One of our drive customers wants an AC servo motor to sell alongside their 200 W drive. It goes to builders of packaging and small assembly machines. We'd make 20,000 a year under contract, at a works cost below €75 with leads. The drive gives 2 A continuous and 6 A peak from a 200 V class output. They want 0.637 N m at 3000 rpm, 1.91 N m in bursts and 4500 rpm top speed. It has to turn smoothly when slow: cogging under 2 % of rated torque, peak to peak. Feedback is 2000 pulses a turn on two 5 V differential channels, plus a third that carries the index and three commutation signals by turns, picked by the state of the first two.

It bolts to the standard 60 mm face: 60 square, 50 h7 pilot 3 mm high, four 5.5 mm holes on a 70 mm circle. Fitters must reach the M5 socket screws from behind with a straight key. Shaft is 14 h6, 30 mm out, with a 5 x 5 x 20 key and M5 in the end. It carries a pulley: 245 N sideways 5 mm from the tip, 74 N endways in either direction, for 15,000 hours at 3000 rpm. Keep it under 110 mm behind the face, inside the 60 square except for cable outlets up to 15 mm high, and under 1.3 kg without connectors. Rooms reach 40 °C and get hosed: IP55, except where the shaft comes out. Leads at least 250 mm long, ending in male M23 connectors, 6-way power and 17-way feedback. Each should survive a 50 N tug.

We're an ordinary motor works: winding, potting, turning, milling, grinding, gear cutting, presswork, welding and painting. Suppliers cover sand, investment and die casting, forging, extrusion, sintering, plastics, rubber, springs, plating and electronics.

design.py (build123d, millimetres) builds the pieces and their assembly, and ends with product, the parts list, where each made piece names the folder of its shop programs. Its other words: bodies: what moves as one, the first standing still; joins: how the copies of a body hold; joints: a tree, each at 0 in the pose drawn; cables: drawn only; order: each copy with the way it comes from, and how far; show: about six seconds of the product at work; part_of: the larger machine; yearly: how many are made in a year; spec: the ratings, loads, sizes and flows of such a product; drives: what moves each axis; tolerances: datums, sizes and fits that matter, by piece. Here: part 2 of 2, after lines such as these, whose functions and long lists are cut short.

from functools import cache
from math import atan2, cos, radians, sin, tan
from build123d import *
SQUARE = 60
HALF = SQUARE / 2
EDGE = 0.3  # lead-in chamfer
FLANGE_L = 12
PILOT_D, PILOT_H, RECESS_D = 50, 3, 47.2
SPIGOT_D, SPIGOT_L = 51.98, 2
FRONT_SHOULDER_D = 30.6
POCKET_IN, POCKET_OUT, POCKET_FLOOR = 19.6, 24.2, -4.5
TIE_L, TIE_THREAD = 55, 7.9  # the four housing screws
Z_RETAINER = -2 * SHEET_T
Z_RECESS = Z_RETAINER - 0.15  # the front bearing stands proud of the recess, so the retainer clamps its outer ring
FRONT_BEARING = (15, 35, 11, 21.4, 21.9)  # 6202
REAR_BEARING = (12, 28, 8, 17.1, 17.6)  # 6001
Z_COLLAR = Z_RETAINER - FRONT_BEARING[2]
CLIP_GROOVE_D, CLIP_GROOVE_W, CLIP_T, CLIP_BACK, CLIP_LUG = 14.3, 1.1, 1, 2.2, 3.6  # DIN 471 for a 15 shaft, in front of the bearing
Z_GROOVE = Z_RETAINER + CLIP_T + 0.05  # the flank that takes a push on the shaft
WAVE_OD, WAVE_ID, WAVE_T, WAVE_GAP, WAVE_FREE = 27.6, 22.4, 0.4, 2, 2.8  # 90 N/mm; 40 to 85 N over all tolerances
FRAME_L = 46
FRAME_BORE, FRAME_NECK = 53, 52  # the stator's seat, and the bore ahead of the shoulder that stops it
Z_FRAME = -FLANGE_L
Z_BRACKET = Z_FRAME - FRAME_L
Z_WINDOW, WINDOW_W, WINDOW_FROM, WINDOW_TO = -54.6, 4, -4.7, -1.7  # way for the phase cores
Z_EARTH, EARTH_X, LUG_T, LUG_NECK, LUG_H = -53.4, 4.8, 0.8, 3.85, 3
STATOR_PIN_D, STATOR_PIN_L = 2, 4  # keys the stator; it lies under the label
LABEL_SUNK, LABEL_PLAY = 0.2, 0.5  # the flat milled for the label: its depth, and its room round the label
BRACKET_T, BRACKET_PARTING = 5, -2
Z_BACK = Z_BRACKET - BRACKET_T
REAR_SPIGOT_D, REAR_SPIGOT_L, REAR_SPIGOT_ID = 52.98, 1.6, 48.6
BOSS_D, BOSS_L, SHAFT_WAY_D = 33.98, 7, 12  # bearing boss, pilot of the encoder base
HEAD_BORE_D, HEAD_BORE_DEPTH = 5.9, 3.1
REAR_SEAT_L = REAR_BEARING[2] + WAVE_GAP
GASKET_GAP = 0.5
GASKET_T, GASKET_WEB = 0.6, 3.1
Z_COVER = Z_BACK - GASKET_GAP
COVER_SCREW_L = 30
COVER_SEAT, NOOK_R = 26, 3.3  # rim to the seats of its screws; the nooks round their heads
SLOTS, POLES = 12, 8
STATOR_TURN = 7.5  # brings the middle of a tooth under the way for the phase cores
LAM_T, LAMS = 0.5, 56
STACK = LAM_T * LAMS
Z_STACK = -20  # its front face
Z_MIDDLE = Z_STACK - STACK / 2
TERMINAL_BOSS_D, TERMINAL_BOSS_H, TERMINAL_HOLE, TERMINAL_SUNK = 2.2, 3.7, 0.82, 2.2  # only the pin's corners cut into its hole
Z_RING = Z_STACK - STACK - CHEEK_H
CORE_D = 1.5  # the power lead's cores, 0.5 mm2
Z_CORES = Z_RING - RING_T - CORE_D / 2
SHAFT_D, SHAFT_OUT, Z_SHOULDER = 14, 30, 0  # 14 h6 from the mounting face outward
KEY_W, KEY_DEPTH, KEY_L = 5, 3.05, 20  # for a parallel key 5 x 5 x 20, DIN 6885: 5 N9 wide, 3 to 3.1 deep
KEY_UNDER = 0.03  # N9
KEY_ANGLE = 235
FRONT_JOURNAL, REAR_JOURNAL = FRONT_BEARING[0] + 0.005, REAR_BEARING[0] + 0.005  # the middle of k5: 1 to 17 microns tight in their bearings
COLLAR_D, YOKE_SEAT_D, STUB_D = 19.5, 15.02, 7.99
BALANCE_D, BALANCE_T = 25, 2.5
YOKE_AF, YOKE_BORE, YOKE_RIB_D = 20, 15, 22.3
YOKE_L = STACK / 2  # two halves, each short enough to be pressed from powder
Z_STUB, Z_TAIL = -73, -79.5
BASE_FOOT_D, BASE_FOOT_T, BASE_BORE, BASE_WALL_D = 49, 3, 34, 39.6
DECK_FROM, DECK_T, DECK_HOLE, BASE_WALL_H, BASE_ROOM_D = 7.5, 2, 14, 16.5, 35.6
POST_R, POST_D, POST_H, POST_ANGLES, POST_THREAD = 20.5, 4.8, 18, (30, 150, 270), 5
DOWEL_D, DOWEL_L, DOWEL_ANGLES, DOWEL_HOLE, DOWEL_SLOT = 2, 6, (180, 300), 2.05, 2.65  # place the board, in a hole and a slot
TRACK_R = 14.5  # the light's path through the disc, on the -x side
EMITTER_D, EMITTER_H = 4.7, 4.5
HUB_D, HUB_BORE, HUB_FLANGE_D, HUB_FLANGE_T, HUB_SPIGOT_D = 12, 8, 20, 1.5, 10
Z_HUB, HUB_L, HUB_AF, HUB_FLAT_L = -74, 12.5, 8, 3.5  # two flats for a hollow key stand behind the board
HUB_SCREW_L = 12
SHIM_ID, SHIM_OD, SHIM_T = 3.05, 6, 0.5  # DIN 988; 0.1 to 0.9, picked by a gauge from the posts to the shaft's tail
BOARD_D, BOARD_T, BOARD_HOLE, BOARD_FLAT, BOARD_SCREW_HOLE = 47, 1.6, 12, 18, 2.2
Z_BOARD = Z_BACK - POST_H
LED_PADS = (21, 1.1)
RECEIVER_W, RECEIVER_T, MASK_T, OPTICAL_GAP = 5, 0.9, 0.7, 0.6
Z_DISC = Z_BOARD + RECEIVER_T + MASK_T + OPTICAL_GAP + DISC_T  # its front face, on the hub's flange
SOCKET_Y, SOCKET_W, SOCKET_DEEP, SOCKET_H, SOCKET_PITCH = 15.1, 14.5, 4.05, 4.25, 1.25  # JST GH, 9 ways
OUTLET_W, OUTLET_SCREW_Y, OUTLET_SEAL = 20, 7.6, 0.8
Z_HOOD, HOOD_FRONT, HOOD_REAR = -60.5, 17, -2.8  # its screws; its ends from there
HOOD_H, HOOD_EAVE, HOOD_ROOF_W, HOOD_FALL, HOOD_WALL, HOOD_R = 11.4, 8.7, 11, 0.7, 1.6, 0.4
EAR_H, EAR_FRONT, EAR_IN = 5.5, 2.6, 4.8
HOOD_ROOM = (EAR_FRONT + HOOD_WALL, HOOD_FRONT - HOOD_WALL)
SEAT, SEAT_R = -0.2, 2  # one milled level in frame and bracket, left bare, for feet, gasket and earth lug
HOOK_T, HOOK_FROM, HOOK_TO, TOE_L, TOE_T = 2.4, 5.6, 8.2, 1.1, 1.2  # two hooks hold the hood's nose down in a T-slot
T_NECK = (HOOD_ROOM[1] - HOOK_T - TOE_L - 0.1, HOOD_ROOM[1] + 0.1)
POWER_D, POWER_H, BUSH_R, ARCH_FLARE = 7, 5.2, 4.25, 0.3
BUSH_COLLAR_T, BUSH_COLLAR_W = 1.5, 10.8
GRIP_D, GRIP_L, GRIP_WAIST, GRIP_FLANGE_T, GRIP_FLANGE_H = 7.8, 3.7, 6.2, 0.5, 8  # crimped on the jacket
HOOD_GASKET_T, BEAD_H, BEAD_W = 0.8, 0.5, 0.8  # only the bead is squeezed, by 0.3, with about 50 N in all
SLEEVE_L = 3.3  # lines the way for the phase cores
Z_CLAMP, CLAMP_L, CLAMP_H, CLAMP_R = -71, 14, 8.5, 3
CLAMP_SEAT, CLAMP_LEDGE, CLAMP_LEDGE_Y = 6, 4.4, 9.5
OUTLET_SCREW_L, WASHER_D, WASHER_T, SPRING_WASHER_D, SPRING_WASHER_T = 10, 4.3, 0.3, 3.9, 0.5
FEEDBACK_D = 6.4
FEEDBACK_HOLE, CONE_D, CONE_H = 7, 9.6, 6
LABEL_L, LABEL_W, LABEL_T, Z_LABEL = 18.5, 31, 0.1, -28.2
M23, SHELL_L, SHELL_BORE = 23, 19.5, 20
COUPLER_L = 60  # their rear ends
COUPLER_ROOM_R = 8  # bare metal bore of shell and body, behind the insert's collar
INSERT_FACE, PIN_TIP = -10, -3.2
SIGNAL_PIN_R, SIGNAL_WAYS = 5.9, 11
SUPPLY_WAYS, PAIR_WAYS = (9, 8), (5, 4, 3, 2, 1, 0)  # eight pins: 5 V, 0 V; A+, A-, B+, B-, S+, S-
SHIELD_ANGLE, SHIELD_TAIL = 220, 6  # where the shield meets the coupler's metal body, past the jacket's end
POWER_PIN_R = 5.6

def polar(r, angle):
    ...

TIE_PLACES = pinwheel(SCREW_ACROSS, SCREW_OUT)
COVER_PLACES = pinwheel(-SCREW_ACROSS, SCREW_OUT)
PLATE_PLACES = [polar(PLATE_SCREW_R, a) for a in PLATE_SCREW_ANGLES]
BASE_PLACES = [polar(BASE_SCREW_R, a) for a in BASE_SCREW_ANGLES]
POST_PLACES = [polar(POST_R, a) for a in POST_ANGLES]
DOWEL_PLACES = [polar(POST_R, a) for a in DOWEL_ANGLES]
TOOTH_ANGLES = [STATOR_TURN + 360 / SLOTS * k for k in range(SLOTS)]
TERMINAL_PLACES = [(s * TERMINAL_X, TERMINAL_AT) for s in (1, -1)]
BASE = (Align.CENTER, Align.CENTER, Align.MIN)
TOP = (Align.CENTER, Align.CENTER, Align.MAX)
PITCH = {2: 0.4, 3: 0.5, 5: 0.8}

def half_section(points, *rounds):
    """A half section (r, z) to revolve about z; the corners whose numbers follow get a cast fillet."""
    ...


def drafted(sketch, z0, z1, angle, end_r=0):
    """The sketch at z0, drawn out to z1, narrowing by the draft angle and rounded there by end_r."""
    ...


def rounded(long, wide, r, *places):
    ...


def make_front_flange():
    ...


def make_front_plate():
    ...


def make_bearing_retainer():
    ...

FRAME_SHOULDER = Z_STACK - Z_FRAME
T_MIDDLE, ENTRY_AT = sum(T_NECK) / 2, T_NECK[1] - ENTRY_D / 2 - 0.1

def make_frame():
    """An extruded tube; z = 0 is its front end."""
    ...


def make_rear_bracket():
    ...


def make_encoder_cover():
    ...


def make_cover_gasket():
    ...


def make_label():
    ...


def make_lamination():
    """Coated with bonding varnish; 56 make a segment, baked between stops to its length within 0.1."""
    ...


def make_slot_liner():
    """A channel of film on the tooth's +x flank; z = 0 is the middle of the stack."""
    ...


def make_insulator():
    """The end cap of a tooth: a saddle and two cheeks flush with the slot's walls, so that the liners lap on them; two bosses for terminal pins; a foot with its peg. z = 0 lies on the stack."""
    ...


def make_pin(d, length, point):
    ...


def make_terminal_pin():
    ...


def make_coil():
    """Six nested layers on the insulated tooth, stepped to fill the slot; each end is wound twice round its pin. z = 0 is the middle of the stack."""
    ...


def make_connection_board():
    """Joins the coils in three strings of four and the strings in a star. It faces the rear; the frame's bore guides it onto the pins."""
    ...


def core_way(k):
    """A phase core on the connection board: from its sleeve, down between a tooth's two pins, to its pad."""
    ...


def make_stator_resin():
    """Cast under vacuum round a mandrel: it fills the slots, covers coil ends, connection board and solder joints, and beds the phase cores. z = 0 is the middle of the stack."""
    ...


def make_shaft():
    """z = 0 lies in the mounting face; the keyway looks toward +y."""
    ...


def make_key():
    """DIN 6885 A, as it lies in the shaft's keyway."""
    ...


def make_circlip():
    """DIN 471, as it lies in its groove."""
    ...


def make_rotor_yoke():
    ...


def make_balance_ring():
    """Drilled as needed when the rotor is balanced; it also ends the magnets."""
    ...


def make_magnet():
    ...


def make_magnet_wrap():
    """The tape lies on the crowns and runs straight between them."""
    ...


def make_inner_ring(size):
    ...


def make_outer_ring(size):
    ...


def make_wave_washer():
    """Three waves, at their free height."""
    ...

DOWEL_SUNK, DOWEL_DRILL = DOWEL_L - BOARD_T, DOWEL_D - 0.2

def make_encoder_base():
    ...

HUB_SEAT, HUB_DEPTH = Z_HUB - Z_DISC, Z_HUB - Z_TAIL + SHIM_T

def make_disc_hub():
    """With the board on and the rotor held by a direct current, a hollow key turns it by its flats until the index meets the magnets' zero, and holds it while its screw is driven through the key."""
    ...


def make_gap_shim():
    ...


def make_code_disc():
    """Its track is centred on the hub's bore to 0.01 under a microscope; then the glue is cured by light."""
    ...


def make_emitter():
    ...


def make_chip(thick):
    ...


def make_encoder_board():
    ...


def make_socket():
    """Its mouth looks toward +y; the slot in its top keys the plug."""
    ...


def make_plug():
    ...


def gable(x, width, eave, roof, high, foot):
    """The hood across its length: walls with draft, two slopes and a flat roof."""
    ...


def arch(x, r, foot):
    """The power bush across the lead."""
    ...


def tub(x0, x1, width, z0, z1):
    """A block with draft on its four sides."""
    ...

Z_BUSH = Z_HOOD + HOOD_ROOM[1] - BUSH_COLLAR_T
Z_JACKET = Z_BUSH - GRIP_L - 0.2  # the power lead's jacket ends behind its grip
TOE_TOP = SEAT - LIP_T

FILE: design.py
def hood_room():
    w, t, foot = OUTLET_W, HOOD_WALL, OUTLET_SEAL
    behind_grip = HOOD_ROOM[1] - BUSH_COLLAR_T - GRIP_FLANGE_T - 0.1
    with BuildPart() as room:
        loft([gable(x, w, HOOD_EAVE - fall - t / 2, HOOD_ROOF_W - t / 2, HOOD_H - fall - t, -1) for x, fall in ((HOOD_FRONT, 0), (EAR_FRONT, HOOD_FALL))], ruled=True)
        add(tub(*HOOD_ROOM, w - 2 * t, foot, HOOD_H + 1), mode=Mode.INTERSECT)
        ribs = [(behind_grip - 0.65, s * (GRIP_D / 2 + 3.1)) for s in (-1, 1)]  # behind the grip's flange, above the earth lug
        add(drafted(rounded(1.3, 6, 0.4, *ribs), HOOD_H, LUG_H + 0.3, 1), mode=Mode.SUBTRACT)
        roots = [(HOOD_ROOM[1] - HOOK_T + 1.6, s * (HOOK_FROM + 1.85)) for s in (-1, 1)]  # the hooks run up the front corners
        add(drafted(rounded(3.4, 3.9, 0.5, *roots), HOOD_H, foot, 0.55), mode=Mode.SUBTRACT)
        add(tub(HOOD_REAR + t, EAR_FRONT, 2 * (EAR_IN - t), foot, EAR_H + 1))  # cored between the ears
        extrude(arch(HOOD_FRONT, BUSH_R - 0.1, foot), -t - 0.3)
    return room.part


def hook():
    """Seen from the side: a leg below the rim, and a toe with its lead-in that points forward."""
    back, front, sole = HOOD_ROOM[1] - HOOK_T, HOOD_ROOM[1], TOE_TOP - TOE_T
    with BuildSketch(Plane.XZ) as s:
        Polygon((back, OUTLET_SEAL), (back + 0.05, sole), (front + TOE_L - 0.02, sole), (front + TOE_L, TOE_TOP - EDGE), (front + TOE_L - 0.4, TOE_TOP), (front, TOE_TOP), (front, OUTLET_SEAL), align=None)
    return s.sketch


@cache
def make_power_hood():
    """z = 0 is the motor's top face, x = 0 the line of its screws. It is pressed onto its gasket and pushed forward until its toes lie under the frame's lip."""
    w, foot = OUTLET_W, OUTLET_SEAL
    with BuildPart() as p:
        loft([gable(x, w + 1, HOOD_EAVE - fall - 0.3, HOOD_ROOF_W, HOOD_H - fall, foot) for x, fall in ((HOOD_FRONT + 0.1, 0), (EAR_FRONT, HOOD_FALL), (HOOD_REAR - 0.1, HOOD_FALL + 3))], ruled=True)
        add(tub(HOOD_REAR, HOOD_FRONT, w, foot, HOOD_H + 1), mode=Mode.INTERSECT)
        fillet([e for e in p.edges() if e.bounding_box().min.Z > foot + 1], HOOD_R)
        add(drafted(rounded(10, 10, 2, *[(EAR_FRONT - 4.9, s * (EAR_IN + 4.9)) for s in (-1, 1)]), HOOD_H, EAR_H, 1, 0.4), mode=Mode.SUBTRACT)
        add(drafted(rounded(4.7, 4.4, 0.6, *[(0, s * OUTLET_SCREW_Y) for s in (-1, 1)]), foot, SEAT, 2))  # feet that limit the gasket's squeeze
        add(hood_room(), mode=Mode.SUBTRACT)
        with Locations(*[(0, s * (HOOK_FROM + HOOK_TO) / 2) for s in (-1, 1)]):
            add(extrude(hook(), (HOOK_TO - HOOK_FROM) / 2, both=True, mode=Mode.PRIVATE))
        with Locations(*[(0, s * OUTLET_SCREW_Y, SEAT) for s in (-1, 1)]):
            Cone(1.1, 1.2, EAR_H - SEAT, align=BASE, mode=Mode.SUBTRACT)
    return p.part


def make_power_bush():
    """Seals the hood's arch round the lead. Its z runs along the lead from behind the collar, its y up."""
    foot = SEAT + HOOD_GASKET_T - POWER_H
    with BuildPart() as p:
        with BuildSketch() as collar:
            with Locations((0, foot)):
                Rectangle(BUSH_COLLAR_W, BUSH_R + 0.1 - foot, align=(Align.CENTER, Align.MIN))
            fillet(collar.vertices().group_by(Axis.Y)[-1], 1.5)
        extrude(amount=BUSH_COLLAR_T)
        with BuildSketch():
            Circle(BUSH_R)
            Polygon((-BUSH_R - ARCH_FLARE, foot), (BUSH_R + ARCH_FLARE, foot), (BUSH_R, 0), (-BUSH_R, 0), align=None)
        extrude(amount=BUSH_COLLAR_T + HOOD_WALL)
        Hole(POWER_D / 2 - 0.1)
    return p.part


def make_cord_grip():
    """A sleeve with a waist crimped into the jacket. Its flange is wider than the arch and lies in a pocket of the hood, so it takes pull, push and twist. z = 0 lies on the bush."""
    r, bite, middle = POWER_D / 2, (POWER_D - GRIP_WAIST) / 2, -(GRIP_L + GRIP_FLANGE_T) / 2
    inside = [(r, -GRIP_L), (r, middle - 1.1), (r - bite, middle - 0.5), (r - bite, middle + 0.5), (r, middle + 1.1), (r, 0)]
    with BuildPart() as p:
        with BuildSketch():
            RectangleRounded(BUSH_COLLAR_W, GRIP_FLANGE_H, 1)
            Circle(r, mode=Mode.SUBTRACT)
        extrude(amount=-GRIP_FLANGE_T)
        revolve(half_section([*inside, *[(x + (GRIP_D - POWER_D) / 2, z) for x, z in inside[::-1]]]), Axis.Z)
    return p.part


def make_hood_gasket():
    """A sheet with a soft bead under the hood's rim, openings for earth lug and hooks, and a sleeve that leads the phase cores through the frame. z = 0 lies on the seat."""
    rear, front, wide = EAR_FRONT, HOOD_FRONT - 0.2, OUTLET_W - 0.4
    middle, window_y = (EAR_FRONT + HOOD_FRONT) / 2, (WINDOW_FROM + WINDOW_TO) / 2
    with BuildPart() as p:
        with BuildSketch():
            add(rounded(front - rear, wide, SEAT_R - 0.2, ((rear + front) / 2, 0)))
            add(rounded(T_NECK[1] - T_NECK[0], HOOK_TO - HOOK_FROM + 0.4, 0.4, *[(T_MIDDLE, s * (HOOK_FROM + HOOK_TO) / 2) for s in (-1, 1)]), mode=Mode.SUBTRACT)
            with Locations((Z_EARTH - Z_HOOD + 1.5, EARTH_X)):
                SlotCenterToCenter(3, 5.8, mode=Mode.SUBTRACT)
        extrude(amount=HOOD_GASKET_T)
        with BuildSketch(Plane.XY.offset(HOOD_GASKET_T)):
            for grow, mode in ((BEAD_W, Mode.ADD), (-BEAD_W, Mode.SUBTRACT)):
                add(rounded(HOOD_FRONT - EAR_FRONT - HOOD_WALL + grow, OUTLET_W - HOOD_WALL + grow, 1.2 + grow / 2, (middle, 0)), mode=mode)
        extrude(amount=BEAD_H)
        fillet(p.edges().group_by(Axis.Z)[-1], 0.3)
        with BuildSketch(), Locations((Z_WINDOW - Z_HOOD, window_y)):
            SlotCenterToCenter(WINDOW_TO - WINDOW_FROM, WINDOW_W, rotation=90)
        extrude(amount=-SLEEVE_L)
        with BuildSketch(), Locations((Z_CORES - Z_HOOD, window_y)):
            SlotCenterToCenter(WINDOW_TO - WINDOW_FROM, CORE_D, rotation=90)
        extrude(amount=SLEEVE_L, both=True, mode=Mode.SUBTRACT)
    return p.part


CLAMP_FOOT = OUTLET_SEAL - 0.2


def clamp_cores():
    """The cone for the bush, and four corners cored from below."""
    with BuildPart() as p:
        revolve(half_section([(0, CLAMP_FOOT), (CONE_D / 2 - 0.1, CLAMP_FOOT), (CONE_D / 2 - 0.8, CONE_H), (0, CONE_H)]), Axis.Z)
        with Locations((0, 0, CLAMP_FOOT)), GridLocations(8.4, 12.6, 2, 2):
            Cone(1.3, 1.1, 6, align=BASE)
        fillet(p.edges().filter_by_position(Axis.Z, CONE_H - 0.1, CLAMP_H), 0.4)
    return p.part


@cache
def make_feedback_clamp():
    """Its cone squeezes the bush onto the lead; z = 0 is the motor's top face."""
    with BuildPart() as p:
        add(drafted(rounded(CLAMP_L, OUTLET_W, CLAMP_R), CLAMP_FOOT, CLAMP_H, 1, 1))
        add(drafted(rounded(5, 8.6, 2.4, *[(0, s * (OUTLET_SCREW_Y + 2)) for s in (-1, 1)]), CLAMP_H, CLAMP_SEAT, 1, 0.3), mode=Mode.SUBTRACT)
        add(drafted(rounded(4.6, 3, 0.3, *[(0, s * (CLAMP_LEDGE_Y + 1.5)) for s in (-1, 1)]), CLAMP_SEAT, CLAMP_LEDGE, 1), mode=Mode.SUBTRACT)
        add(clamp_cores(), mode=Mode.SUBTRACT)
        with Locations((0, 0, CONE_H)):
            Cone(FEEDBACK_D / 2 + 0.1, FEEDBACK_D / 2 + 0.3, CLAMP_H - CONE_H, align=BASE, mode=Mode.SUBTRACT)
        with Locations(*[(0, s * OUTLET_SCREW_Y, CLAMP_FOOT) for s in (-1, 1)]):
            Cone(1.1, 1.2, CLAMP_SEAT - CLAMP_FOOT, align=BASE, mode=Mode.SUBTRACT)
    return p.part


def make_feedback_bush():
    """Cone and flat gasket in one."""
    with BuildPart() as p:
        with BuildSketch():
            RectangleRounded(CLAMP_L - 0.8, OUTLET_W - 0.8, CLAMP_R - 0.4)
            with GridLocations(0, 2 * OUTLET_SCREW_Y, 1, 2):
                Circle(1.1, mode=Mode.SUBTRACT)
        extrude(amount=OUTLET_SEAL + 0.1)
        Cone(CONE_D / 2 + 0.1, CONE_D / 2 - 0.7, CONE_H + 0.1, align=BASE)
        Hole(FEEDBACK_D / 2 - 0.1)
    return p.part


def make_earth_lug():
    """A ring terminal with its barrel bent upright; its teeth bite the frame's bare seat."""
    with BuildPart() as p:
        with BuildSketch():
            Circle(2.75)
            Rectangle(LUG_NECK + 0.6, 2.1, align=(Align.MIN, Align.CENTER))
            Circle(1.6, mode=Mode.SUBTRACT)
        extrude(amount=LUG_T)
        with Locations((LUG_NECK, 0, LUG_T)):
            Cylinder(1, LUG_H - LUG_T, align=BASE)
    return p.part


# ---------------------------------------------------------------- couplers and screws


def make_coupler_shell():
    """M23 x 1 outside, with a key inside."""
    r = M23 / 2
    thread = [point for k in range(10) for point in ((r - 0.55, -1.7 - k), (r, -2.1 - k), (r, -2.3 - k))]
    with BuildPart() as p:
        revolve(half_section([
            (SHELL_BORE / 2, -0.2), (SHELL_BORE / 2 + 0.2, 0), (r - 0.8, 0), (r - 0.55, -0.3), *thread, (r - 0.55, -11.7), (r - 0.55, -12.4), (r - 1.3, -14), (r - 1.3, -15),
            (r - 0.6, -15.4), (r - 0.6, -16.6), (r - 1.4, -17), (r - 1.4, -18), (r - 0.7, -18.4), (r - 0.7, -SHELL_L), (COUPLER_ROOM_R, -SHELL_L), (COUPLER_ROOM_R, INSERT_FACE - 3), (SHELL_BORE / 2, INSERT_FACE - 3)]), Axis.Z)
        with Locations((0, SHELL_BORE / 2 - 0.3, -0.3)):
            Box(1.6, 1.2, -INSERT_FACE - 0.3, align=TOP)
    return p.part


SIGNAL_PLACES = [polar(SIGNAL_PIN_R, 5 + 360 / SIGNAL_WAYS * k) for k in range(SIGNAL_WAYS)] + [polar(3, 72 * k) for k in range(5)] + [(0, 0)]
SIGNAL_PINS = [SIGNAL_PLACES[k] for k in (*SUPPLY_WAYS, *PAIR_WAYS)]
POWER_PLACES = [polar(POWER_PIN_R, 60 * k + 20) for k in range(6)]


def make_coupler_insert(places, pin):
    with BuildPart() as p:
        revolve(half_section([(0, INSERT_FACE), (SHELL_BORE / 2, INSERT_FACE), (SHELL_BORE / 2, INSERT_FACE - 3), (COUPLER_ROOM_R, INSERT_FACE - 3), (COUPLER_ROOM_R, -SHELL_L), (0, -SHELL_L)]), Axis.Z)
        with Locations(*places):
            Hole(pin / 2)
    return p.part


def make_coupler_pin(d):
    with BuildPart() as p:
        with Locations((0, 0, PIN_TIP)):
            Cylinder(d / 2, SHELL_L + PIN_TIP, align=TOP)
        fillet(p.edges().sort_by(Axis.Z)[-1], 0.45 * d)
    return p.part


def make_coupler_body(lead):
    """The grip with its six flats, and the gland for the lead."""
    a = -SHELL_L
    with BuildPart() as p:
        revolve(half_section([
            (COUPLER_ROOM_R, a), (11, a), (12.3, a - 1), (12.3, a - 17), (10.5, a - 20), (10, a - 31), (8, a - 33), (6, -COUPLER_L), (lead / 2, -COUPLER_L), (lead / 2, a - 28), (COUPLER_ROOM_R, a - 24)]), Axis.Z)
        with BuildSketch(Plane.XY.offset(a)):
            RegularPolygon(M23 / 2, 6, major_radius=False)
        extrude(amount=-COUPLER_L, mode=Mode.INTERSECT)
    return p.part


def make_pan_screw(d, length):
    """JIS B1111 pan head with a cross recess."""
    head, high = {2: (3.5, 1.3), 3: (5.5, 2)}[d]
    with BuildPart() as p:
        Cylinder(head / 2, high, align=BASE)
        fillet(p.edges().sort_by(Axis.Z)[-1], 0.6 * high)
        Cylinder(d / 2, length, align=TOP)
        chamfer(p.edges().sort_by(Axis.Z)[0], 0.12 * d)
        for turn in (0, 90):
            with BuildSketch(Plane.XZ.rotated((0, 0, turn))):
                Polygon((-0.55 * d, high), (-0.15 * d, 0.15 * high), (0.15 * d, 0.15 * high), (0.55 * d, high), align=None)
            extrude(amount=0.12 * d, both=True, mode=Mode.SUBTRACT)
    return p.part


def make_outlet_screw():
    """JIS B1188: a pan head screw with a captive spring washer and plain washer."""
    with BuildPart() as p:
        Cylinder(WASHER_D / 2, WASHER_T, align=BASE)
        with Locations((0, 0, WASHER_T)):
            Cylinder(SPRING_WASHER_D / 2, SPRING_WASHER_T, align=BASE)
        with Locations((0, 0, WASHER_T + SPRING_WASHER_T)):
            add(make_pan_screw(2, OUTLET_SCREW_L))
    return p.part


def make_cap_screw(d, length):
    """ISO 4762."""
    head, key = {3: (5.5, 2.5)}[d]
    with BuildPart() as p:
        Cylinder(head / 2, d, align=BASE)
        chamfer(p.edges().sort_by(Axis.Z)[-1], 0.08 * d)
        Cylinder(d / 2, length, align=TOP)
        chamfer(p.edges().sort_by(Axis.Z)[0], 0.12 * d)
        with BuildSketch(Plane.XY.offset(d)):
            RegularPolygon(key / 2, 6, major_radius=False)
        extrude(amount=-0.55 * d, mode=Mode.SUBTRACT)
    return p.part


# ---------------------------------------------------------------- places

MOTOR = Plane(origin=(0, 0, HALF), x_dir=(0, 1, 0), z_dir=(1, 0, 0)).location
ROTOR_TURN = KEY_ANGLE - 90


def forward(z, place=(0, 0), turn=0):
    """On the motor's axis, or beside it, with the piece's z toward the shaft's tip."""
    return MOTOR * Pos(*place, z) * Rot(0, 0, turn)


def rearward(z, place=(0, 0), turn=0):
    return forward(z, place, turn) * Rot(0, 180, 0)


def on_top(z, y=0, high=0):
    return Pos(z, y, SQUARE + high)


def lying(x, y, yaw):
    return Pos(x, y, M23 / 2) * Rot(0, 0, yaw) * Plane.YZ.location


FEEDBACK_COUPLER, POWER_COUPLER = lying(15.2, 42.3, -3), lying(-10.9, 89.3, 20)
EARTH = on_top(Z_EARTH, EARTH_X, SEAT)
BOARD = rearward(Z_BOARD)
SOCKET = BOARD * Pos(0, SOCKET_Y, BOARD_T)

if __name__ == "__main__":
    lamination, liner, insulator, coil, magnet, balance_ring = make_lamination(), make_slot_liner(), make_insulator(), make_coil(), make_magnet(), make_balance_ring()
    m2x6, outlet_screw, terminal, dowel = make_pan_screw(2, 6), make_outlet_screw(), make_terminal_pin(), make_pin(DOWEL_D, DOWEL_L, 0.2)
    tie_screw, cover_screw = make_cap_screw(3, TIE_L), make_pan_screw(3, COVER_SCREW_L)
    yoke, shell, signal_pin, power_pin = make_rotor_yoke(), make_coupler_shell(), make_coupler_pin(1), make_coupler_pin(2)
    assembly = Compound(children=[
        forward(0) * make_front_flange(),  # Front flange-1
        forward(Z_RETAINER) * make_bearing_retainer(),  # Bearing retainer-1
        forward(0) * make_front_plate(),  # Front plate-1
        *[forward(0, place, 20) * m2x6 for place in PLATE_PLACES],  # Plate screw
        forward(Z_FRAME) * make_frame(),  # Frame-1
        on_top(Z_MIDDLE, high=-LABEL_SUNK - STATOR_PIN_L - 0.05) * make_pin(STATOR_PIN_D, STATOR_PIN_L, 0.15),  # Stator pin-1
        forward(Z_BRACKET) * make_rear_bracket(),  # Rear bracket-1
        *[rearward(Z_BACK + HEAD_BORE_DEPTH, place) * tie_screw for place in TIE_PLACES],  # Housing screw, thread lock
        *[forward(Z_STACK - LAM_T * (k + 1), turn=a) * lamination for a in TOOTH_ANGLES for k in range(LAMS)],  # Stator lamination
        *[side(Z_MIDDLE, turn=a) * liner for a in TOOTH_ANGLES for side in (forward, rearward)],  # Slot liner
        *[side(z, turn=a) * insulator for a in TOOTH_ANGLES for side, z in ((forward, Z_STACK), (rearward, Z_STACK - STACK))],  # Tooth insulator
        *[forward(Z_MIDDLE, turn=a) * coil for a in TOOTH_ANGLES],  # Stator coil
        *[rearward(Z_STACK - STACK, turn=a) * Pos(*place, TERMINAL_BOSS_H - TERMINAL_SUNK) * terminal for a in TOOTH_ANGLES for place in TERMINAL_PLACES],  # Terminal pin
        rearward(Z_RING, turn=STATOR_TURN) * make_connection_board(),  # Connection board-1
        forward(Z_MIDDLE) * make_stator_resin(),  # Stator resin-1
        forward(0, turn=ROTOR_TURN) * make_shaft(),  # Shaft-1
        forward(0, turn=ROTOR_TURN) * make_key(),  # Parallel key-1
        *[forward(Z_STACK - k * YOKE_L, turn=ROTOR_TURN) * yoke for k in (1, 2)],  # Rotor yoke
        *[forward(z) * balance_ring for z in (Z_STACK, Z_STACK - STACK - BALANCE_T)],  # Balance ring
        *[forward(Z_STACK - STACK, turn=ROTOR_TURN + 360 / POLES * k) * magnet for k in range(POLES)],  # Rotor magnet
        forward(Z_STACK - STACK, turn=ROTOR_TURN) * make_magnet_wrap(),  # Magnet wrap-1
        forward(Z_COLLAR) * make_inner_ring(FRONT_BEARING),  # Front bearing inner ring-1
        forward(Z_COLLAR) * make_outer_ring(FRONT_BEARING),  # Front bearing outer ring-1
        forward(Z_RETAINER) * make_circlip(),  # Circlip-1
        rearward(Z_BRACKET) * make_inner_ring(REAR_BEARING),  # Rear bearing inner ring-1
        rearward(Z_BRACKET) * make_outer_ring(REAR_BEARING),  # Rear bearing outer ring-1
        forward(Z_BRACKET - REAR_SEAT_L + WAVE_GAP / 2) * make_wave_washer(),  # Wave washer-1
        rearward(Z_BACK) * make_encoder_base(),  # Encoder base-1
        *[BOARD * Pos(*place, -DOWEL_SUNK) * dowel for place in DOWEL_PLACES],  # Board dowel
        *[rearward(Z_BACK - BASE_FOOT_T, place) * m2x6 for place in BASE_PLACES],  # Base screw
        rearward(Z_BACK - DECK_FROM - DECK_T, (-TRACK_R, 0)) * make_emitter(),  # Encoder LED-1
        rearward(Z_TAIL) * make_gap_shim(),  # Gap shim-1
        rearward(Z_HUB) * make_disc_hub(),  # Disc hub-1
        rearward(Z_DISC) * make_code_disc(),  # Encoder disc-1
        rearward(Z_HUB - HUB_L) * make_cap_screw(3, HUB_SCREW_L),  # Hub screw-1
        BOARD * make_encoder_board(),  # Encoder board-1
        forward(Z_BOARD, (-TRACK_R, 0)) * make_chip(RECEIVER_T),  # Photo receiver-1
        forward(Z_BOARD + RECEIVER_T, (-TRACK_R, 0)) * make_chip(MASK_T),  # Encoder mask-1
        SOCKET * make_socket(),  # Board socket-1
        SOCKET * make_plug(),  # Board plug-1
        *[rearward(Z_BOARD - BOARD_T, place) * m2x6 for place in POST_PLACES],  # Board screw
        forward(Z_BACK - (GASKET_GAP + GASKET_T) / 2) * make_cover_gasket(),  # Cover gasket-1
        forward(Z_COVER) * make_encoder_cover(),  # Encoder cover-1

        *[rearward(Z_COVER - COVER_SEAT, place) * cover_screw for place in COVER_PLACES],  # Cover screw
        on_top(Z_CLAMP, high=-0.15) * make_feedback_bush(),  # Feedback bush-1
        on_top(Z_CLAMP) * make_feedback_clamp(),  # Feedback clamp-1
        *[on_top(Z_CLAMP, s * OUTLET_SCREW_Y, CLAMP_SEAT) * outlet_screw for s in (-1, 1)],  # Clamp screw, thread lock
        on_top(Z_HOOD, high=SEAT) * make_hood_gasket(),  # Hood gasket-1
        EARTH * make_earth_lug(),  # Earth lug-1
        EARTH * Pos(0, 0, LUG_T) * make_pan_screw(3, 4),  # Earth screw-1
        forward(Z_BUSH, (0, HALF + POWER_H)) * make_power_bush(),  # Power bush-1
        forward(Z_BUSH, (0, HALF + POWER_H)) * make_cord_grip(),  # Cord grip-1
        on_top(Z_HOOD) * make_power_hood(),  # Power hood-1
        *[on_top(Z_HOOD, s * OUTLET_SCREW_Y, EAR_H) * outlet_screw for s in (-1, 1)],  # Hood screw, thread lock
        on_top(Z_LABEL, high=-LABEL_SUNK) * make_label(),  # Rating label-1
        FEEDBACK_COUPLER * Rot(0, 0, 190) * shell,  # Feedback connector shell-1
        FEEDBACK_COUPLER * make_coupler_insert(SIGNAL_PLACES, 1),  # Feedback connector insert-1
        *[FEEDBACK_COUPLER * Pos(*place) * signal_pin for place in SIGNAL_PINS],  # Feedback connector pin
        FEEDBACK_COUPLER * make_coupler_body(FEEDBACK_D),  # Feedback connector body-1
        POWER_COUPLER * Rot(0, 0, -50) * shell,  # Power connector shell-1
        POWER_COUPLER * make_coupler_insert(POWER_PLACES, 2),  # Power connector insert-1
        *[POWER_COUPLER * Pos(*place) * power_pin for place in POWER_PLACES],  # Power connector pin
        POWER_COUPLER * make_coupler_body(POWER_D),  # Power connector body-1
    ])

# ---------------------------------------------------------------- the product


def copies(name, count, first=1):
    return [f"{name}-{k}" for k in range(first, first + count)]


def stack(k):
    return copies("Stator lamination", LAMS, k * LAMS + 1)


def spot(place, *point):
    return [round(v, 2) for v in (place * Pos(*point)).position]


def way(place, *direction):
    return [round(v, 3) for v in (place * Pos(*direction)).position - place.position]


def cable(d, finish, points, start, end, place=Location()):
    """A cable through points; it leaves the first along start and meets the last along end. A point may go on with its own direction."""
    ways = [start, *[p[3:] or tuple((Vector(b[:3]) - Vector(a[:3])).normalized()) for a, p, b in zip(points, points[1:], points[2:])], end]
    return {"d": d, "finish": finish, "through": [["stator", spot(place, *p[:3]), way(place, *w)] for p, w in zip(points, ways)]}


def bought(name, finish, material, grams, **more):
    return {"bought": name, "finish": finish, "material": material, "grams": grams, **more}


def made(folder, material, finish, **more):
    return {"folder": folder, "material": material, "finish": finish, **more}


def screw(d, length, finish="blackened steel", kind="JIS B1111 cross recessed pan head screw", lock="thread lock", washers=0):
    thread = {"male": True, "d": d, "pitch": PITCH[d], "from": [0, 0, 0], "to": [0, 0, washers - length]}
    return {"bought": f"{kind} M{d}x{length}, {lock}", "finish": finish, "material": "steel", "threads": [thread]}


def fit(d, z, size, position=0.03):
    return {"at": [d / 2, 0, z], "size": size, "position": position, "ra": 0.8}


def level(x, y, z, within):
    return {"at": [x, y, z], "place": within}


def held(datums, *features):
    return {"general": "ISO 2768-mK", "datums": [list(at) for at in datums], "features": list(features)}


def put(names, direction=None, travel=None, **more):
    step = {"put": [names] if isinstance(names, str) else names, **more}
    return {**step, "from": direction, "travel": travel} if direction else step


FRONT, REAR, UP, DOWN = [1, 0, 0], [-1, 0, 0], [0, 0, 1], [0, 0, -1]


def segment_steps(k):
    flank = way(forward(0, turn=TOOTH_ANGLES[k]), 1, 0, 0)
    return {"group": f"segment {k + 1}", "steps": [
        put(stack(k)[0]), *[put(name, REAR, 2) for name in stack(k)[1:]],
        put(f"Tooth insulator-{2 * k + 1}", FRONT, 5), put(f"Tooth insulator-{2 * k + 2}", REAR, 5), put(copies("Terminal pin", 2, 2 * k + 1), REAR, 8),
        put(f"Slot liner-{2 * k + 1}", flank, 8), put(f"Slot liner-{2 * k + 2}", [-v for v in flank], 8),
        put(f"Stator coil-{k + 1}", in_place="wound")]}


def segment_joins(k):
    coil, (caps, liners, pins) = f"Stator coil-{k + 1}", (copies(name, 2, 2 * k + 1) for name in ("Tooth insulator", "Slot liner", "Terminal pin"))
    return [*[[a, b, "glue"] for a, b in zip(stack(k), stack(k)[1:])],  # bonding varnish, baked under pressure
            *[[name, "Stator resin-1", "glue"] for name in (coil, *caps, *liners, stack(k)[0], stack(k)[-1])],
            *[[pin, *join] for pin in pins for join in ((caps[1], "press"), (coil, "solder"), ("Connection board-1", "solder"))]]


FEEDBACK_UNIT = "M23 feedback connector, 17 ways, male coupler, shield on the housing"
POWER_UNIT = "M23 power connector, 6 ways, male coupler, 630 V 20 A"
FEEDBACK_PARTS = ["Feedback connector shell-1", "Feedback connector insert-1", "Feedback connector body-1", *copies("Feedback connector pin", len(SIGNAL_PINS))]
POWER_PARTS = ["Power connector shell-1", "Power connector insert-1", "Power connector body-1", *copies("Power connector pin", len(POWER_PLACES))]
FRONT_RINGS = ["Front bearing inner ring-1", "Front bearing outer ring-1"]
REAR_RINGS = ["Rear bearing inner ring-1", "Rear bearing outer ring-1"]
MAGNETS, YOKES = copies("Rotor magnet", POLES), copies("Rotor yoke", 2)
OUTLET_SCREW = screw(2, OUTLET_SCREW_L, kind="JIS B1188 cross recessed pan head screw with captive washers", washers=WASHER_T + SPRING_WASHER_T)

JACKET_IN = -42  # a lead's jacket ends this far from its coupler's mouth
SIGNAL_D = 0.8
LEAD_Y = HALF + POWER_H
PHASE_COLOURS = ("red", "white", "blue")
SIGNAL_COLOURS = ("red", "black", "blue", "light blue", "yellow", "white", "purple", "green", "grey")  # 5 V, 0 V, A+, A-, B+, B-, S+, S-, shield


def into(coupler):
    return [(*spot(coupler, 0, 0, -COUPLER_L), *way(coupler, 0, 0, 1)), spot(coupler, 0, 0, JACKET_IN)]


# Each lead is 280 long
POWER_PATH = [(Z_JACKET, 0, SQUARE + POWER_H), (Z_HOOD + HOOD_FRONT, 0, SQUARE + POWER_H, *FRONT), (-35.4, -9.5, 64.3, 0.15, -1, -0.15), (-34.5, -23, 62.3), (-37.5, -35, 56.6), (-46, -44, 48.6),
              (-60.5, -47, 38.6), (-79, -44, 27.2), (-95, -38, 15.7), (-109, -25, 6), (-107, -12, 3.6), (-103, 8, 3.6), (-104, 28, 9), (-102, 46, 11.5), (-88, 61, 11.5), *into(POWER_COUPLER)]
FEEDBACK_PATH = [(Z_CLAMP, 0, SQUARE - 3), (Z_CLAMP, 0, SQUARE + CLAMP_H, *UP), (-70.8, -1.2, 74, -0.1, -0.5, 0.85), (-72.6, -6.3, 77.8, -0.4, -0.9, 0.2), (-76, -13, 76.4), (-80.5, -21, 70.8),
                 (-84.8, -29.2, 60.9), (-89.5, -34.4, 47.1), (-96, -33.5, 32), (-104.3, -26, 18.5), (-116, -12, 6), (-120, 5, 3.3), (-123, 28, 3.3), (-115, 48, 3.3), (-96, 54, 3.4), (-73, 48.5, 8),
                 *into(FEEDBACK_COUPLER)]


def phase_core(k):
    (x, mouth), knee, pad = core_way(k)
    points = [((-1.7, -0.9, 0.7)[k], LEAD_Y + (-0.2, 1.3, -1.4)[k], Z_JACKET), (x, HALF + SEAT + HOOD_GASKET_T, Z_CORES, 0, -1, 0), (x, mouth, Z_CORES, 0, -1, 0), (*knee, Z_CORES, 0, -1, 0), (*pad, Z_CORES)]
    return cable(CORE_D, f"{PHASE_COLOURS[k]} plastic", points, (0, 0, -1), tuple((Vector(pad) - Vector(knee)).normalized()), MOTOR)


def earth_core():
    """It runs in a loop over its screw, so that it is the last core to come taut."""
    z = SQUARE + POWER_H + 1.2
    points = [(Z_JACKET, 1.3, z - 0.3), (Z_EARTH - 1.6, 3.6, z + 0.4, 0, 1, 0), (Z_EARTH + 0.8, EARTH_X + 1.4, z + 0.4, *FRONT), spot(EARTH, LUG_NECK, 0, LUG_H)]
    return cable(CORE_D, "#8fb020 plastic", points, REAR, (0, 0, -1))


def signal_core(k):
    x, z = (k - 4) * SOCKET_PITCH, Z_BOARD - BOARD_T - 2
    points = [(x / 3, HALF - 3, Z_CLAMP + (k % 3 - 1) * 0.9), (x / 2, HALF - 6.7, Z_CLAMP - 4.5, 0, 0, -1), (0.85 * x, HALF - 6.7, z + 4, 0, 0, -1), (x, SOCKET_Y + 4, z)]
    return cable(SIGNAL_D, f"{SIGNAL_COLOURS[k]} plastic", points, (0, -1, 0), (0, -1, 0), MOTOR)


def pin_core(coupler, place, d, colour):
    return cable(d, f"{colour} plastic", [(place[0] / 3, place[1] / 3, JACKET_IN), (*place, -SHELL_L)], (0, 0, 1), (0, 0, 1), coupler)


def shield_tail():
    """The shield takes no pin: it ends on the coupler's metal body, and goes on to the drive through the shell."""
    points = [(*polar(SIGNAL_PIN_R / 3, SHIELD_ANGLE), JACKET_IN), (*polar(COUPLER_ROOM_R, SHIELD_ANGLE), JACKET_IN + SHIELD_TAIL)]
    return cable(SIGNAL_D, f"{SIGNAL_COLOURS[-1]} plastic", points, (0, 0, 1), (*polar(1, SHIELD_ANGLE), 0), FEEDBACK_COUPLER)


def emitter_wire(s, colour):
    z = Z_BACK - DECK_FROM - DECK_T - 1
    return cable(0.5, f"{colour} plastic", [(-TRACK_R - EMITTER_D / 2, s * 0.6, z), (-LED_PADS[0], s * LED_PADS[1], z - 3.5), (-LED_PADS[0], s * LED_PADS[1], Z_BOARD)], (-1, 0, 0), (0, 0, -1), MOTOR)


product = {
    "name": "AC servo motor 200 W",
    "yearly": 20000,
    "part_of": "machine axis with its servo drive",
    "pieces": {
        "Front flange": made("front_flange", "aluminium A380", "aluminium"),
        "Bearing retainer": made("bearing_retainer", "steel DC01", "zinc steel"),
        "Front plate": made("front_plate", "steel DC01", "#1e1f20 paint"),
        "Frame": made("frame", "aluminium 6063-T6", "#121214 paint"),
        "Rear bracket": made("rear_bracket", "aluminium A380", "aluminium"),
        "Stator lamination": made("stator_lamination", "electrical steel M400-50A", "steel"),
        "Slot liner": made("slot_liner", "PET", "#f0ead8 plastic"),
        "Tooth insulator": made("tooth_insulator", "PBT-GF30 V0", "#e8dcb8 plastic"),
        "Connection board": made("connection_board", "FR4", "#1d6b3a plastic"),
        "Shaft": made("shaft", "steel C45", "steel"),
        "Rotor yoke": made("rotor_yoke", "sintered steel", "steel"),
        "Balance ring": made("balance_ring", "aluminium 6061-T6", "aluminium"),
        "Encoder base": made("encoder_base", "aluminium A380", "aluminium"),
        "Disc hub": made("disc_hub", "aluminium 6061-T6", "aluminium"),
        "Encoder board": made("encoder_board", "FR4", "#1d6b3a plastic"),
        "Cover gasket": made("cover_gasket", "rubber NBR", "black rubber"),
        "Encoder cover": made("encoder_cover", "aluminium A380", "aluminium"),
        "Feedback bush": made("feedback_bush", "rubber NBR", "black rubber"),
        "Feedback clamp": made("feedback_clamp", "PBT-GF30 V0", "#18181a plastic"),
        "Hood gasket": made("hood_gasket", "rubber NBR", "black rubber"),
        "Power bush": made("power_bush", "rubber NBR", "black rubber"),
        "Power hood": made("power_hood", "PBT-GF30 V0", "#222226 plastic"),
        "Rating label": made("rating_label", "PET", "#e4e4ea plastic"),
        "Stator coil": bought("enamelled copper wire 0.5, class F, 5.6 m for 70 turns", "copper", "copper", 9.8),
        "Terminal pin": bought("bobbin pin 0.64 square x 5.5, tinned", "nickel", "brass", 0.02),
        "Stator pin": bought("DIN 1473 grooved pin 2 x 4", "steel", "steel", 0.1),
        "Stator resin": bought("filled epoxy potting resin, class F", "#8a6a3a plastic", "epoxy", 21),
        "Rotor magnet": bought("neodymium magnet N45SH, crowned R8, 7.4 x 2.9 x 28", "nickel", "NdFeB", 4),
        "Magnet wrap": bought("glass banding tape 0.2, resin coated", "#d8d0a8 plastic", "glass fibre", 0.8),
        "Front bearing inner ring": {"bought": "BEARING 6202"},
        "Front bearing outer ring": {"bought": "BEARING 6202"},
        "Rear bearing inner ring": {"bought": "BEARING 6001"},
        "Rear bearing outer ring": {"bought": "BEARING 6001"},
        "Parallel key": bought("DIN 6885 A parallel key 5 x 5 x 20", "steel", "steel", 3.7),
        "Circlip": bought("DIN 471 circlip 15 x 1", "blackened steel", "spring steel", 0.7, flexible=True),
        "Wave washer": bought("wave spring washer for a 28 mm bearing, 0.4 thick, 70 N at 2.0", "blackened steel", "spring steel", 0.6, flexible=True),
        "Gap shim": bought("DIN 988 shim ring 3 x 6 x 0.5", "steel", "steel", 0.08),
        "Board dowel": {"bought": f"ISO2338 {DOWEL_D}x{DOWEL_L}"},
        "Encoder LED": bought("infrared LED 850 nm with collimating lens, 20 mA", "#c9b27a plastic", "glass", 0.3),
        "Encoder disc": bought("chrome on glass code disc 33 mm, 2000 lines, index and three commutation tracks", "chrome", "glass", 1.9),
        "Photo receiver": bought("optical encoder receiver iC-PT3320, oQFN32 5 x 5", "black plastic", "plastic", 0.1),
        "Encoder mask": bought("chrome on glass reticle 5 x 5", "clear", "glass", 0.05),
        "Board socket": bought("JST SM09B-GHS-TB header, 9 ways", "#ece4cc plastic", "PA9T", 0.3),
        "Board plug": bought("JST GHR-09V-S plug, 9 ways", "white plastic", "PBT", 0.2),
        "Earth lug": bought("toothed ring terminal M3 for 0.5 mm2, bent, tinned", "nickel", "copper", 0.2),
        "Cord grip": bought("flanged crimp sleeve, strain relief for a 7 mm cable", "brass", "brass", 0.4),
        "Plate screw": screw(2, 6),
        "Base screw": screw(2, 6, "zinc steel"),
        "Board screw": screw(2, 6, "zinc steel"),
        "Clamp screw, thread lock": OUTLET_SCREW,
        "Hood screw, thread lock": OUTLET_SCREW,
        "Cover screw": screw(3, COVER_SCREW_L),
        "Earth screw": screw(3, 4, "zinc steel", lock="locking teeth under the head"),
        "Housing screw, thread lock": {"bought": f"ISO4762 M3x{TIE_L}"},
        "Hub screw": screw(3, HUB_SCREW_L, kind="socket head cap screw"),
        "Feedback connector shell": bought(FEEDBACK_UNIT, "nickel", "brass", 17),
        "Feedback connector insert": bought(FEEDBACK_UNIT, "black plastic", "PBT", 3),
        "Feedback connector pin": bought(FEEDBACK_UNIT, "gold", "brass", 0.1),
        "Feedback connector body": bought(FEEDBACK_UNIT, "#1c1c20 plastic", "zinc, sheathed in plastic", 38),
        "Power connector shell": bought(POWER_UNIT, "nickel", "brass", 17),
        "Power connector insert": bought(POWER_UNIT, "black plastic", "PBT", 3),
        "Power connector pin": bought(POWER_UNIT, "gold", "brass", 0.4),
        "Power connector body": bought(POWER_UNIT, "#1c1c20 plastic", "zinc, sheathed in plastic", 38),
    },
    "bodies": {
        "stator": ["Front flange-1"],
        "rotor": ["Shaft-1", *YOKES, *copies("Balance ring", 2), *MAGNETS, "Magnet wrap-1", FRONT_RINGS[0], REAR_RINGS[0], "Circlip-1", "Parallel key-1", "Gap shim-1", "Disc hub-1", "Encoder disc-1", "Hub screw-1"],
    },
    "joins": [
        *[join for k in range(SLOTS) for join in segment_joins(k)],
        ["Stator resin-1", "Frame-1", "glue"],
        ["Stator pin-1", "Frame-1", "press"],
        *[[name, "Frame-1", "glue"] for name in ("Front flange-1", "Rear bracket-1")],  # liquid gasket on faces and spigots: it seals, the housing screws hold
        *[[name, "Shaft-1", "press"] for name in (*YOKES, *copies("Balance ring", 2), FRONT_RINGS[0], REAR_RINGS[0])],
        ["Circlip-1", "Shaft-1", "snap"],
        ["Parallel key-1", "Shaft-1", "press"],
        *[[name, yoke, "glue"] for yoke, ring in zip(YOKES, copies("Balance ring", 2)) for name in (*MAGNETS, ring)],
        *[[name, "Magnet wrap-1", "glue"] for name in MAGNETS],
        ["Encoder disc-1", "Disc hub-1", "glue"],
        ["Encoder LED-1", "Encoder base-1", "glue"],
        *[[name, "Encoder base-1", "press"] for name in copies("Board dowel", 2)],
        ["Photo receiver-1", "Encoder board-1", "solder"],
        ["Encoder mask-1", "Photo receiver-1", "glue"],
        ["Board socket-1", "Encoder board-1", "solder"],
        ["Board plug-1", "Board socket-1", "press"],  # held by its latch and its contacts
        ["Rating label-1", "Frame-1", "glue"],
    ],
    "joints": [{"name": "shaft", "type": "hinge", "on": "stator", "moves": "rotor", "at": [0, 0, HALF], "axis": FRONT}],
    "drives": [{"joint": "shaft", "by": ["Stator coil-1", "Rotor magnet-1"], "rated": 0.637, "peak": 1.91, "speed": 4500 * 6, "brake": False}],
    #   U, V, W: three phases of 200 V class, 2.0 A rated and 6.0 A peak; power connector, three cores of 0.5 mm2, connection board, twelve coils in star.
    #   Earth: power connector, green-yellow core, toothed ring lug under its own screw on the frame's bare seat.
    #   5 V, 0.15 A: feedback connector, two cores, board plug, encoder board; the board feeds the LED with 20 mA through two wires.
    # Encoder: A, B and S leave the board's line driver as three pairs in the feedback lead; in the four states of A and B, S gives U, V, W and the index in turn. No brake, no fan.
    # Shield: motor housing, one board screw, board plug, feedback lead, the coupler's body and shell.
    # The power lead has no splice: its own cores run through the gasket's sleeve to the connection board, and are potted there.
    "cables": [
        cable(POWER_D, "#1c1c20 rubber", POWER_PATH, FRONT, way(POWER_COUPLER, 0, 0, 1)),
        cable(FEEDBACK_D, "#1c1c20 rubber", FEEDBACK_PATH, UP, way(FEEDBACK_COUPLER, 0, 0, 1)),
        *[phase_core(k) for k in range(3)],
        earth_core(),
        *[pin_core(POWER_COUPLER, place, CORE_D, colour) for place, colour in zip(POWER_PLACES, (*PHASE_COLOURS, "#8fb020"))],
        *[signal_core(k) for k in range(len(SIGNAL_COLOURS))],
        *[pin_core(FEEDBACK_COUPLER, place, SIGNAL_D, colour) for place, colour in zip(SIGNAL_PINS, SIGNAL_COLOURS)],
        shield_tail(),
        emitter_wire(1, "red"),
        emitter_wire(-1, "black"),
    ],
    "order": [
        *[segment_steps(k) for k in range(SLOTS)],
        {"group": "frame", "steps": [put("Frame-1"), put("Stator pin-1", UP, 8)]},
        {"group": "stator", "steps": [
            put("@segment 1"), *[put(f"@segment {k + 1}", REAR, 45) for k in range(1, SLOTS)],
            put("@frame", FRONT, 50),  # at 190 C, to its shoulder
            put("Connection board-1", REAR, 10),
            put("Hood gasket-1", UP, 15),  # then the power lead's cores go through it and are soldered
            put("Earth lug-1", UP, 15), put("Earth screw-1", UP, 15),  # before the resin, which cannot then reach seat or thread
            put("Stator resin-1", in_place="poured")]},
        {"group": "rotor", "steps": [
            put("Shaft-1"), put("Balance ring-1", REAR, 70), *[put(yoke, REAR, 65) for yoke in YOKES], put(MAGNETS, REAR, 65), put("Balance ring-2", REAR, 40),
            put("Magnet wrap-1", in_place="wound"), put(FRONT_RINGS, FRONT, 50), put("Circlip-1", FRONT, 40)]},
        {"group": "hood", "steps": [put("Power hood-1"), put("Power bush-1", DOWN, 12), put("Cord grip-1", DOWN, 12)]},  # bush and grip are on the lead
        {"group": "base", "steps": [put("Encoder base-1"), put(copies("Board dowel", 2), REAR, 10)]},
        {"group": "disc", "steps": [put("Disc hub-1"), put("Encoder disc-1", REAR, 10)]},
        {"group": "board", "steps": [put("Encoder board-1"), put("Photo receiver-1", FRONT, 5), put("Board socket-1", REAR, 8), put("Encoder mask-1", FRONT, 5)]},
        put("Front flange-1"),
        put("@rotor", FRONT, 90),
        put("Bearing retainer-1", FRONT, 40),
        put("Front plate-1", FRONT, 40),
        put(copies("Plate screw", 3), FRONT, 40),
        put("Parallel key-1", way(forward(0, turn=ROTOR_TURN), 0, 1, 0), 10),  # it would not pass the front plate's hole
        put("@stator", REAR, 75),
        put(REAR_RINGS, REAR, 30),
        put("Wave washer-1", REAR, 20),
        put("Rear bracket-1", REAR, 30),
        put(copies("Housing screw, thread lock", 4), REAR, 80),
        put("@hood", path=[[-TOE_L, 0, 0], [0, 0, 15]]),
        put(copies("Hood screw, thread lock", 2), UP, 20),
        put("@base", REAR, 25),
        put(copies("Base screw", 3), REAR, 30),
        put("Encoder LED-1", REAR, 15),
        put("Gap shim-1", REAR, 15),
        put("@disc", REAR, 15),
        put("@board", REAR, 15),
        put(copies("Board screw", 3), REAR, 15),
        put("Hub screw-1", REAR, 20),  # once the zero is set
        put("Cover gasket-1", REAR, 30),
        put("Board plug-1", UP, 20),
        put("Encoder cover-1", REAR, 35),  # over the feedback lead, whose coupler comes last
        put(copies("Cover screw", 4), REAR, 45),
        put("Feedback bush-1", UP, 10),
        put("Feedback clamp-1", UP, 12),
        put(copies("Clamp screw, thread lock", 2), UP, 15),
        put("Rating label-1", UP, 15),
        put(FEEDBACK_PARTS, UP, 80),
        put(POWER_PARTS, UP, 80),
    ],
    "show": [
        {"move": {"shaft": 90}, "seconds": 0.8},
        {"move": {"shaft": 180}, "seconds": 0.8},
        {"move": {"shaft": 1260}, "seconds": 2.6, "steady": True},
        {"move": {"shaft": 720}, "seconds": 1.8},
    ],
    # From the front bearing's shoulder, the lengths held here add up to 0.18 either way at the wave washer, and to 0.23 at the optical gap (0.38 with the optics' own), which the shim takes up.
    "tolerances": {
        "Front flange": held([(HALF - 2, 0, 0), (PILOT_D / 2, 0, 1)], fit(PILOT_D, 1, "h7"), fit(FRONT_BEARING[1], Z_COLLAR + 5, "H6"), fit(SPIGOT_D, -FLANGE_L - 1, "h6"),
                             level(POCKET_IN, 0, Z_RECESS, 0.02), level(FRONT_SHOULDER_D / 2 + 1, 0, Z_COLLAR, 0.02), level(HALF - 2, 0, -FLANGE_L, 0.03)),
        "Frame": held([(HALF - 1, 0, 0), (FRAME_BORE / 2, 0, -FRAME_L / 2)], fit(FRAME_BORE, -FRAME_L / 2, "H6"), fit(FRAME_NECK, -2, "H6"),
                      level(HALF - 1, 0, -FRAME_L, 0.05), level(FRAME_NECK / 2 + 0.25, 0, FRAME_SHOULDER, 0.05),
                      level(OUTLET_W / 2 - 1, HALF + SEAT, Z_EARTH - Z_FRAME, 0.05), level(HOOK_FROM, HALF + TOE_TOP, Z_HOOD + T_NECK[1] + 0.5 - Z_FRAME, 0.05)),
        "Rear bracket": held([(HALF - 1, 0, 0), (REAR_SPIGOT_D / 2, 0, 0.6)], fit(REAR_SPIGOT_D, 0.6, "h6"), fit(REAR_BEARING[1], -5, "H6"), fit(BOSS_D, -BRACKET_T - 3, "h6"),
                             level(HALF - 2, 0, -BRACKET_T, 0.03), level(WAVE_ID / 2 + 1, 0, -REAR_SEAT_L, 0.03), level(0, HALF + SEAT, -BRACKET_T / 2, 0.05)),
        "Shaft": held([(COLLAR_D / 2 - 1, 0, Z_COLLAR), (FRONT_JOURNAL / 2, 0, Z_COLLAR + 5)], fit(SHAFT_D, 10, "h6", 0.02), fit(FRONT_JOURNAL, Z_COLLAR + 5, "js5", 0.01),
                      fit(REAR_JOURNAL, Z_BRACKET - 4, "js5", 0.01), fit(YOKE_SEAT_D, Z_MIDDLE, "js5", 0.02), fit(STUB_D, Z_STUB - 3, [0, 0.006], 0.01),
                      level(CLIP_GROOVE_D / 2 + 0.15, 0, Z_GROOVE, 0.03), level(REAR_BEARING[0] / 2 + 0.6, 0, Z_BRACKET, 0.05), level(SHIM_OD / 2 - 0.5, 0, Z_TAIL, 0.05),
                      {"at": [0, SHAFT_D / 2 - 1, SHAFT_OUT - KEY_L - KEY_W / 2], "size": [-KEY_UNDER, 0]}, level(0, SHAFT_D / 2 - KEY_DEPTH, SHAFT_OUT - KEY_L / 2, 0.05)),
        "Rotor yoke": held([(YOKE_AF / 2 - 1, 0, 0), (YOKE_BORE / 2, 0, 5)], fit(YOKE_BORE, 5, "JS6")),
        "Balance ring": held([(BALANCE_D / 2 - 1, 0, 0), (YOKE_BORE / 2, 0, 1)], fit(YOKE_BORE, 1, "JS6")),
        "Encoder base": held([(BASE_FOOT_D / 2 - 1, 0, 0), (BASE_BORE / 2, 0, 3)], fit(BASE_BORE, 3, "H7"), level(*polar(POST_R + 1.7, POST_ANGLES[0]), POST_H, 0.03),
                             *[{"at": [x, y, POST_H - 2], "size": "H7", "position": 0.05} for x, y in DOWEL_PLACES]),
        "Disc hub": held([(HUB_BORE / 2 - 1, 0, HUB_DEPTH), (HUB_BORE / 2, 0, 3)], fit(HUB_BORE, 3, "H6"), fit(HUB_SPIGOT_D, HUB_SEAT + 1, "h8"), level(HUB_FLANGE_D / 2 - 2, 0, HUB_SEAT, 0.02)),
    },
    "spec": {
        "size": [126.5, None, None],
        "grams": 1100,
        "volts": 200,
        "watts": 200,
        "ip": 55,  # not at the shaft, which has no seal of its own
        "rpm": 4500,
        "mates": [["Front flange-1", "PCD 70"]],
        "loads": [
            {"on": "Shaft-1", "newtons": 245, "way": [0, 0, -1], "at": [SHAFT_OUT - 5, 0, HALF]},
            {"on": "Shaft-1", "newtons": 74, "way": REAR, "at": [SHAFT_OUT, 0, HALF]},
            {"on": "Shaft-1", "newtons": 74, "way": FRONT, "at": [SHAFT_OUT, 0, HALF]},
            {"joint": "shaft", "newton_metres": 1.91},
        ],
    },
}
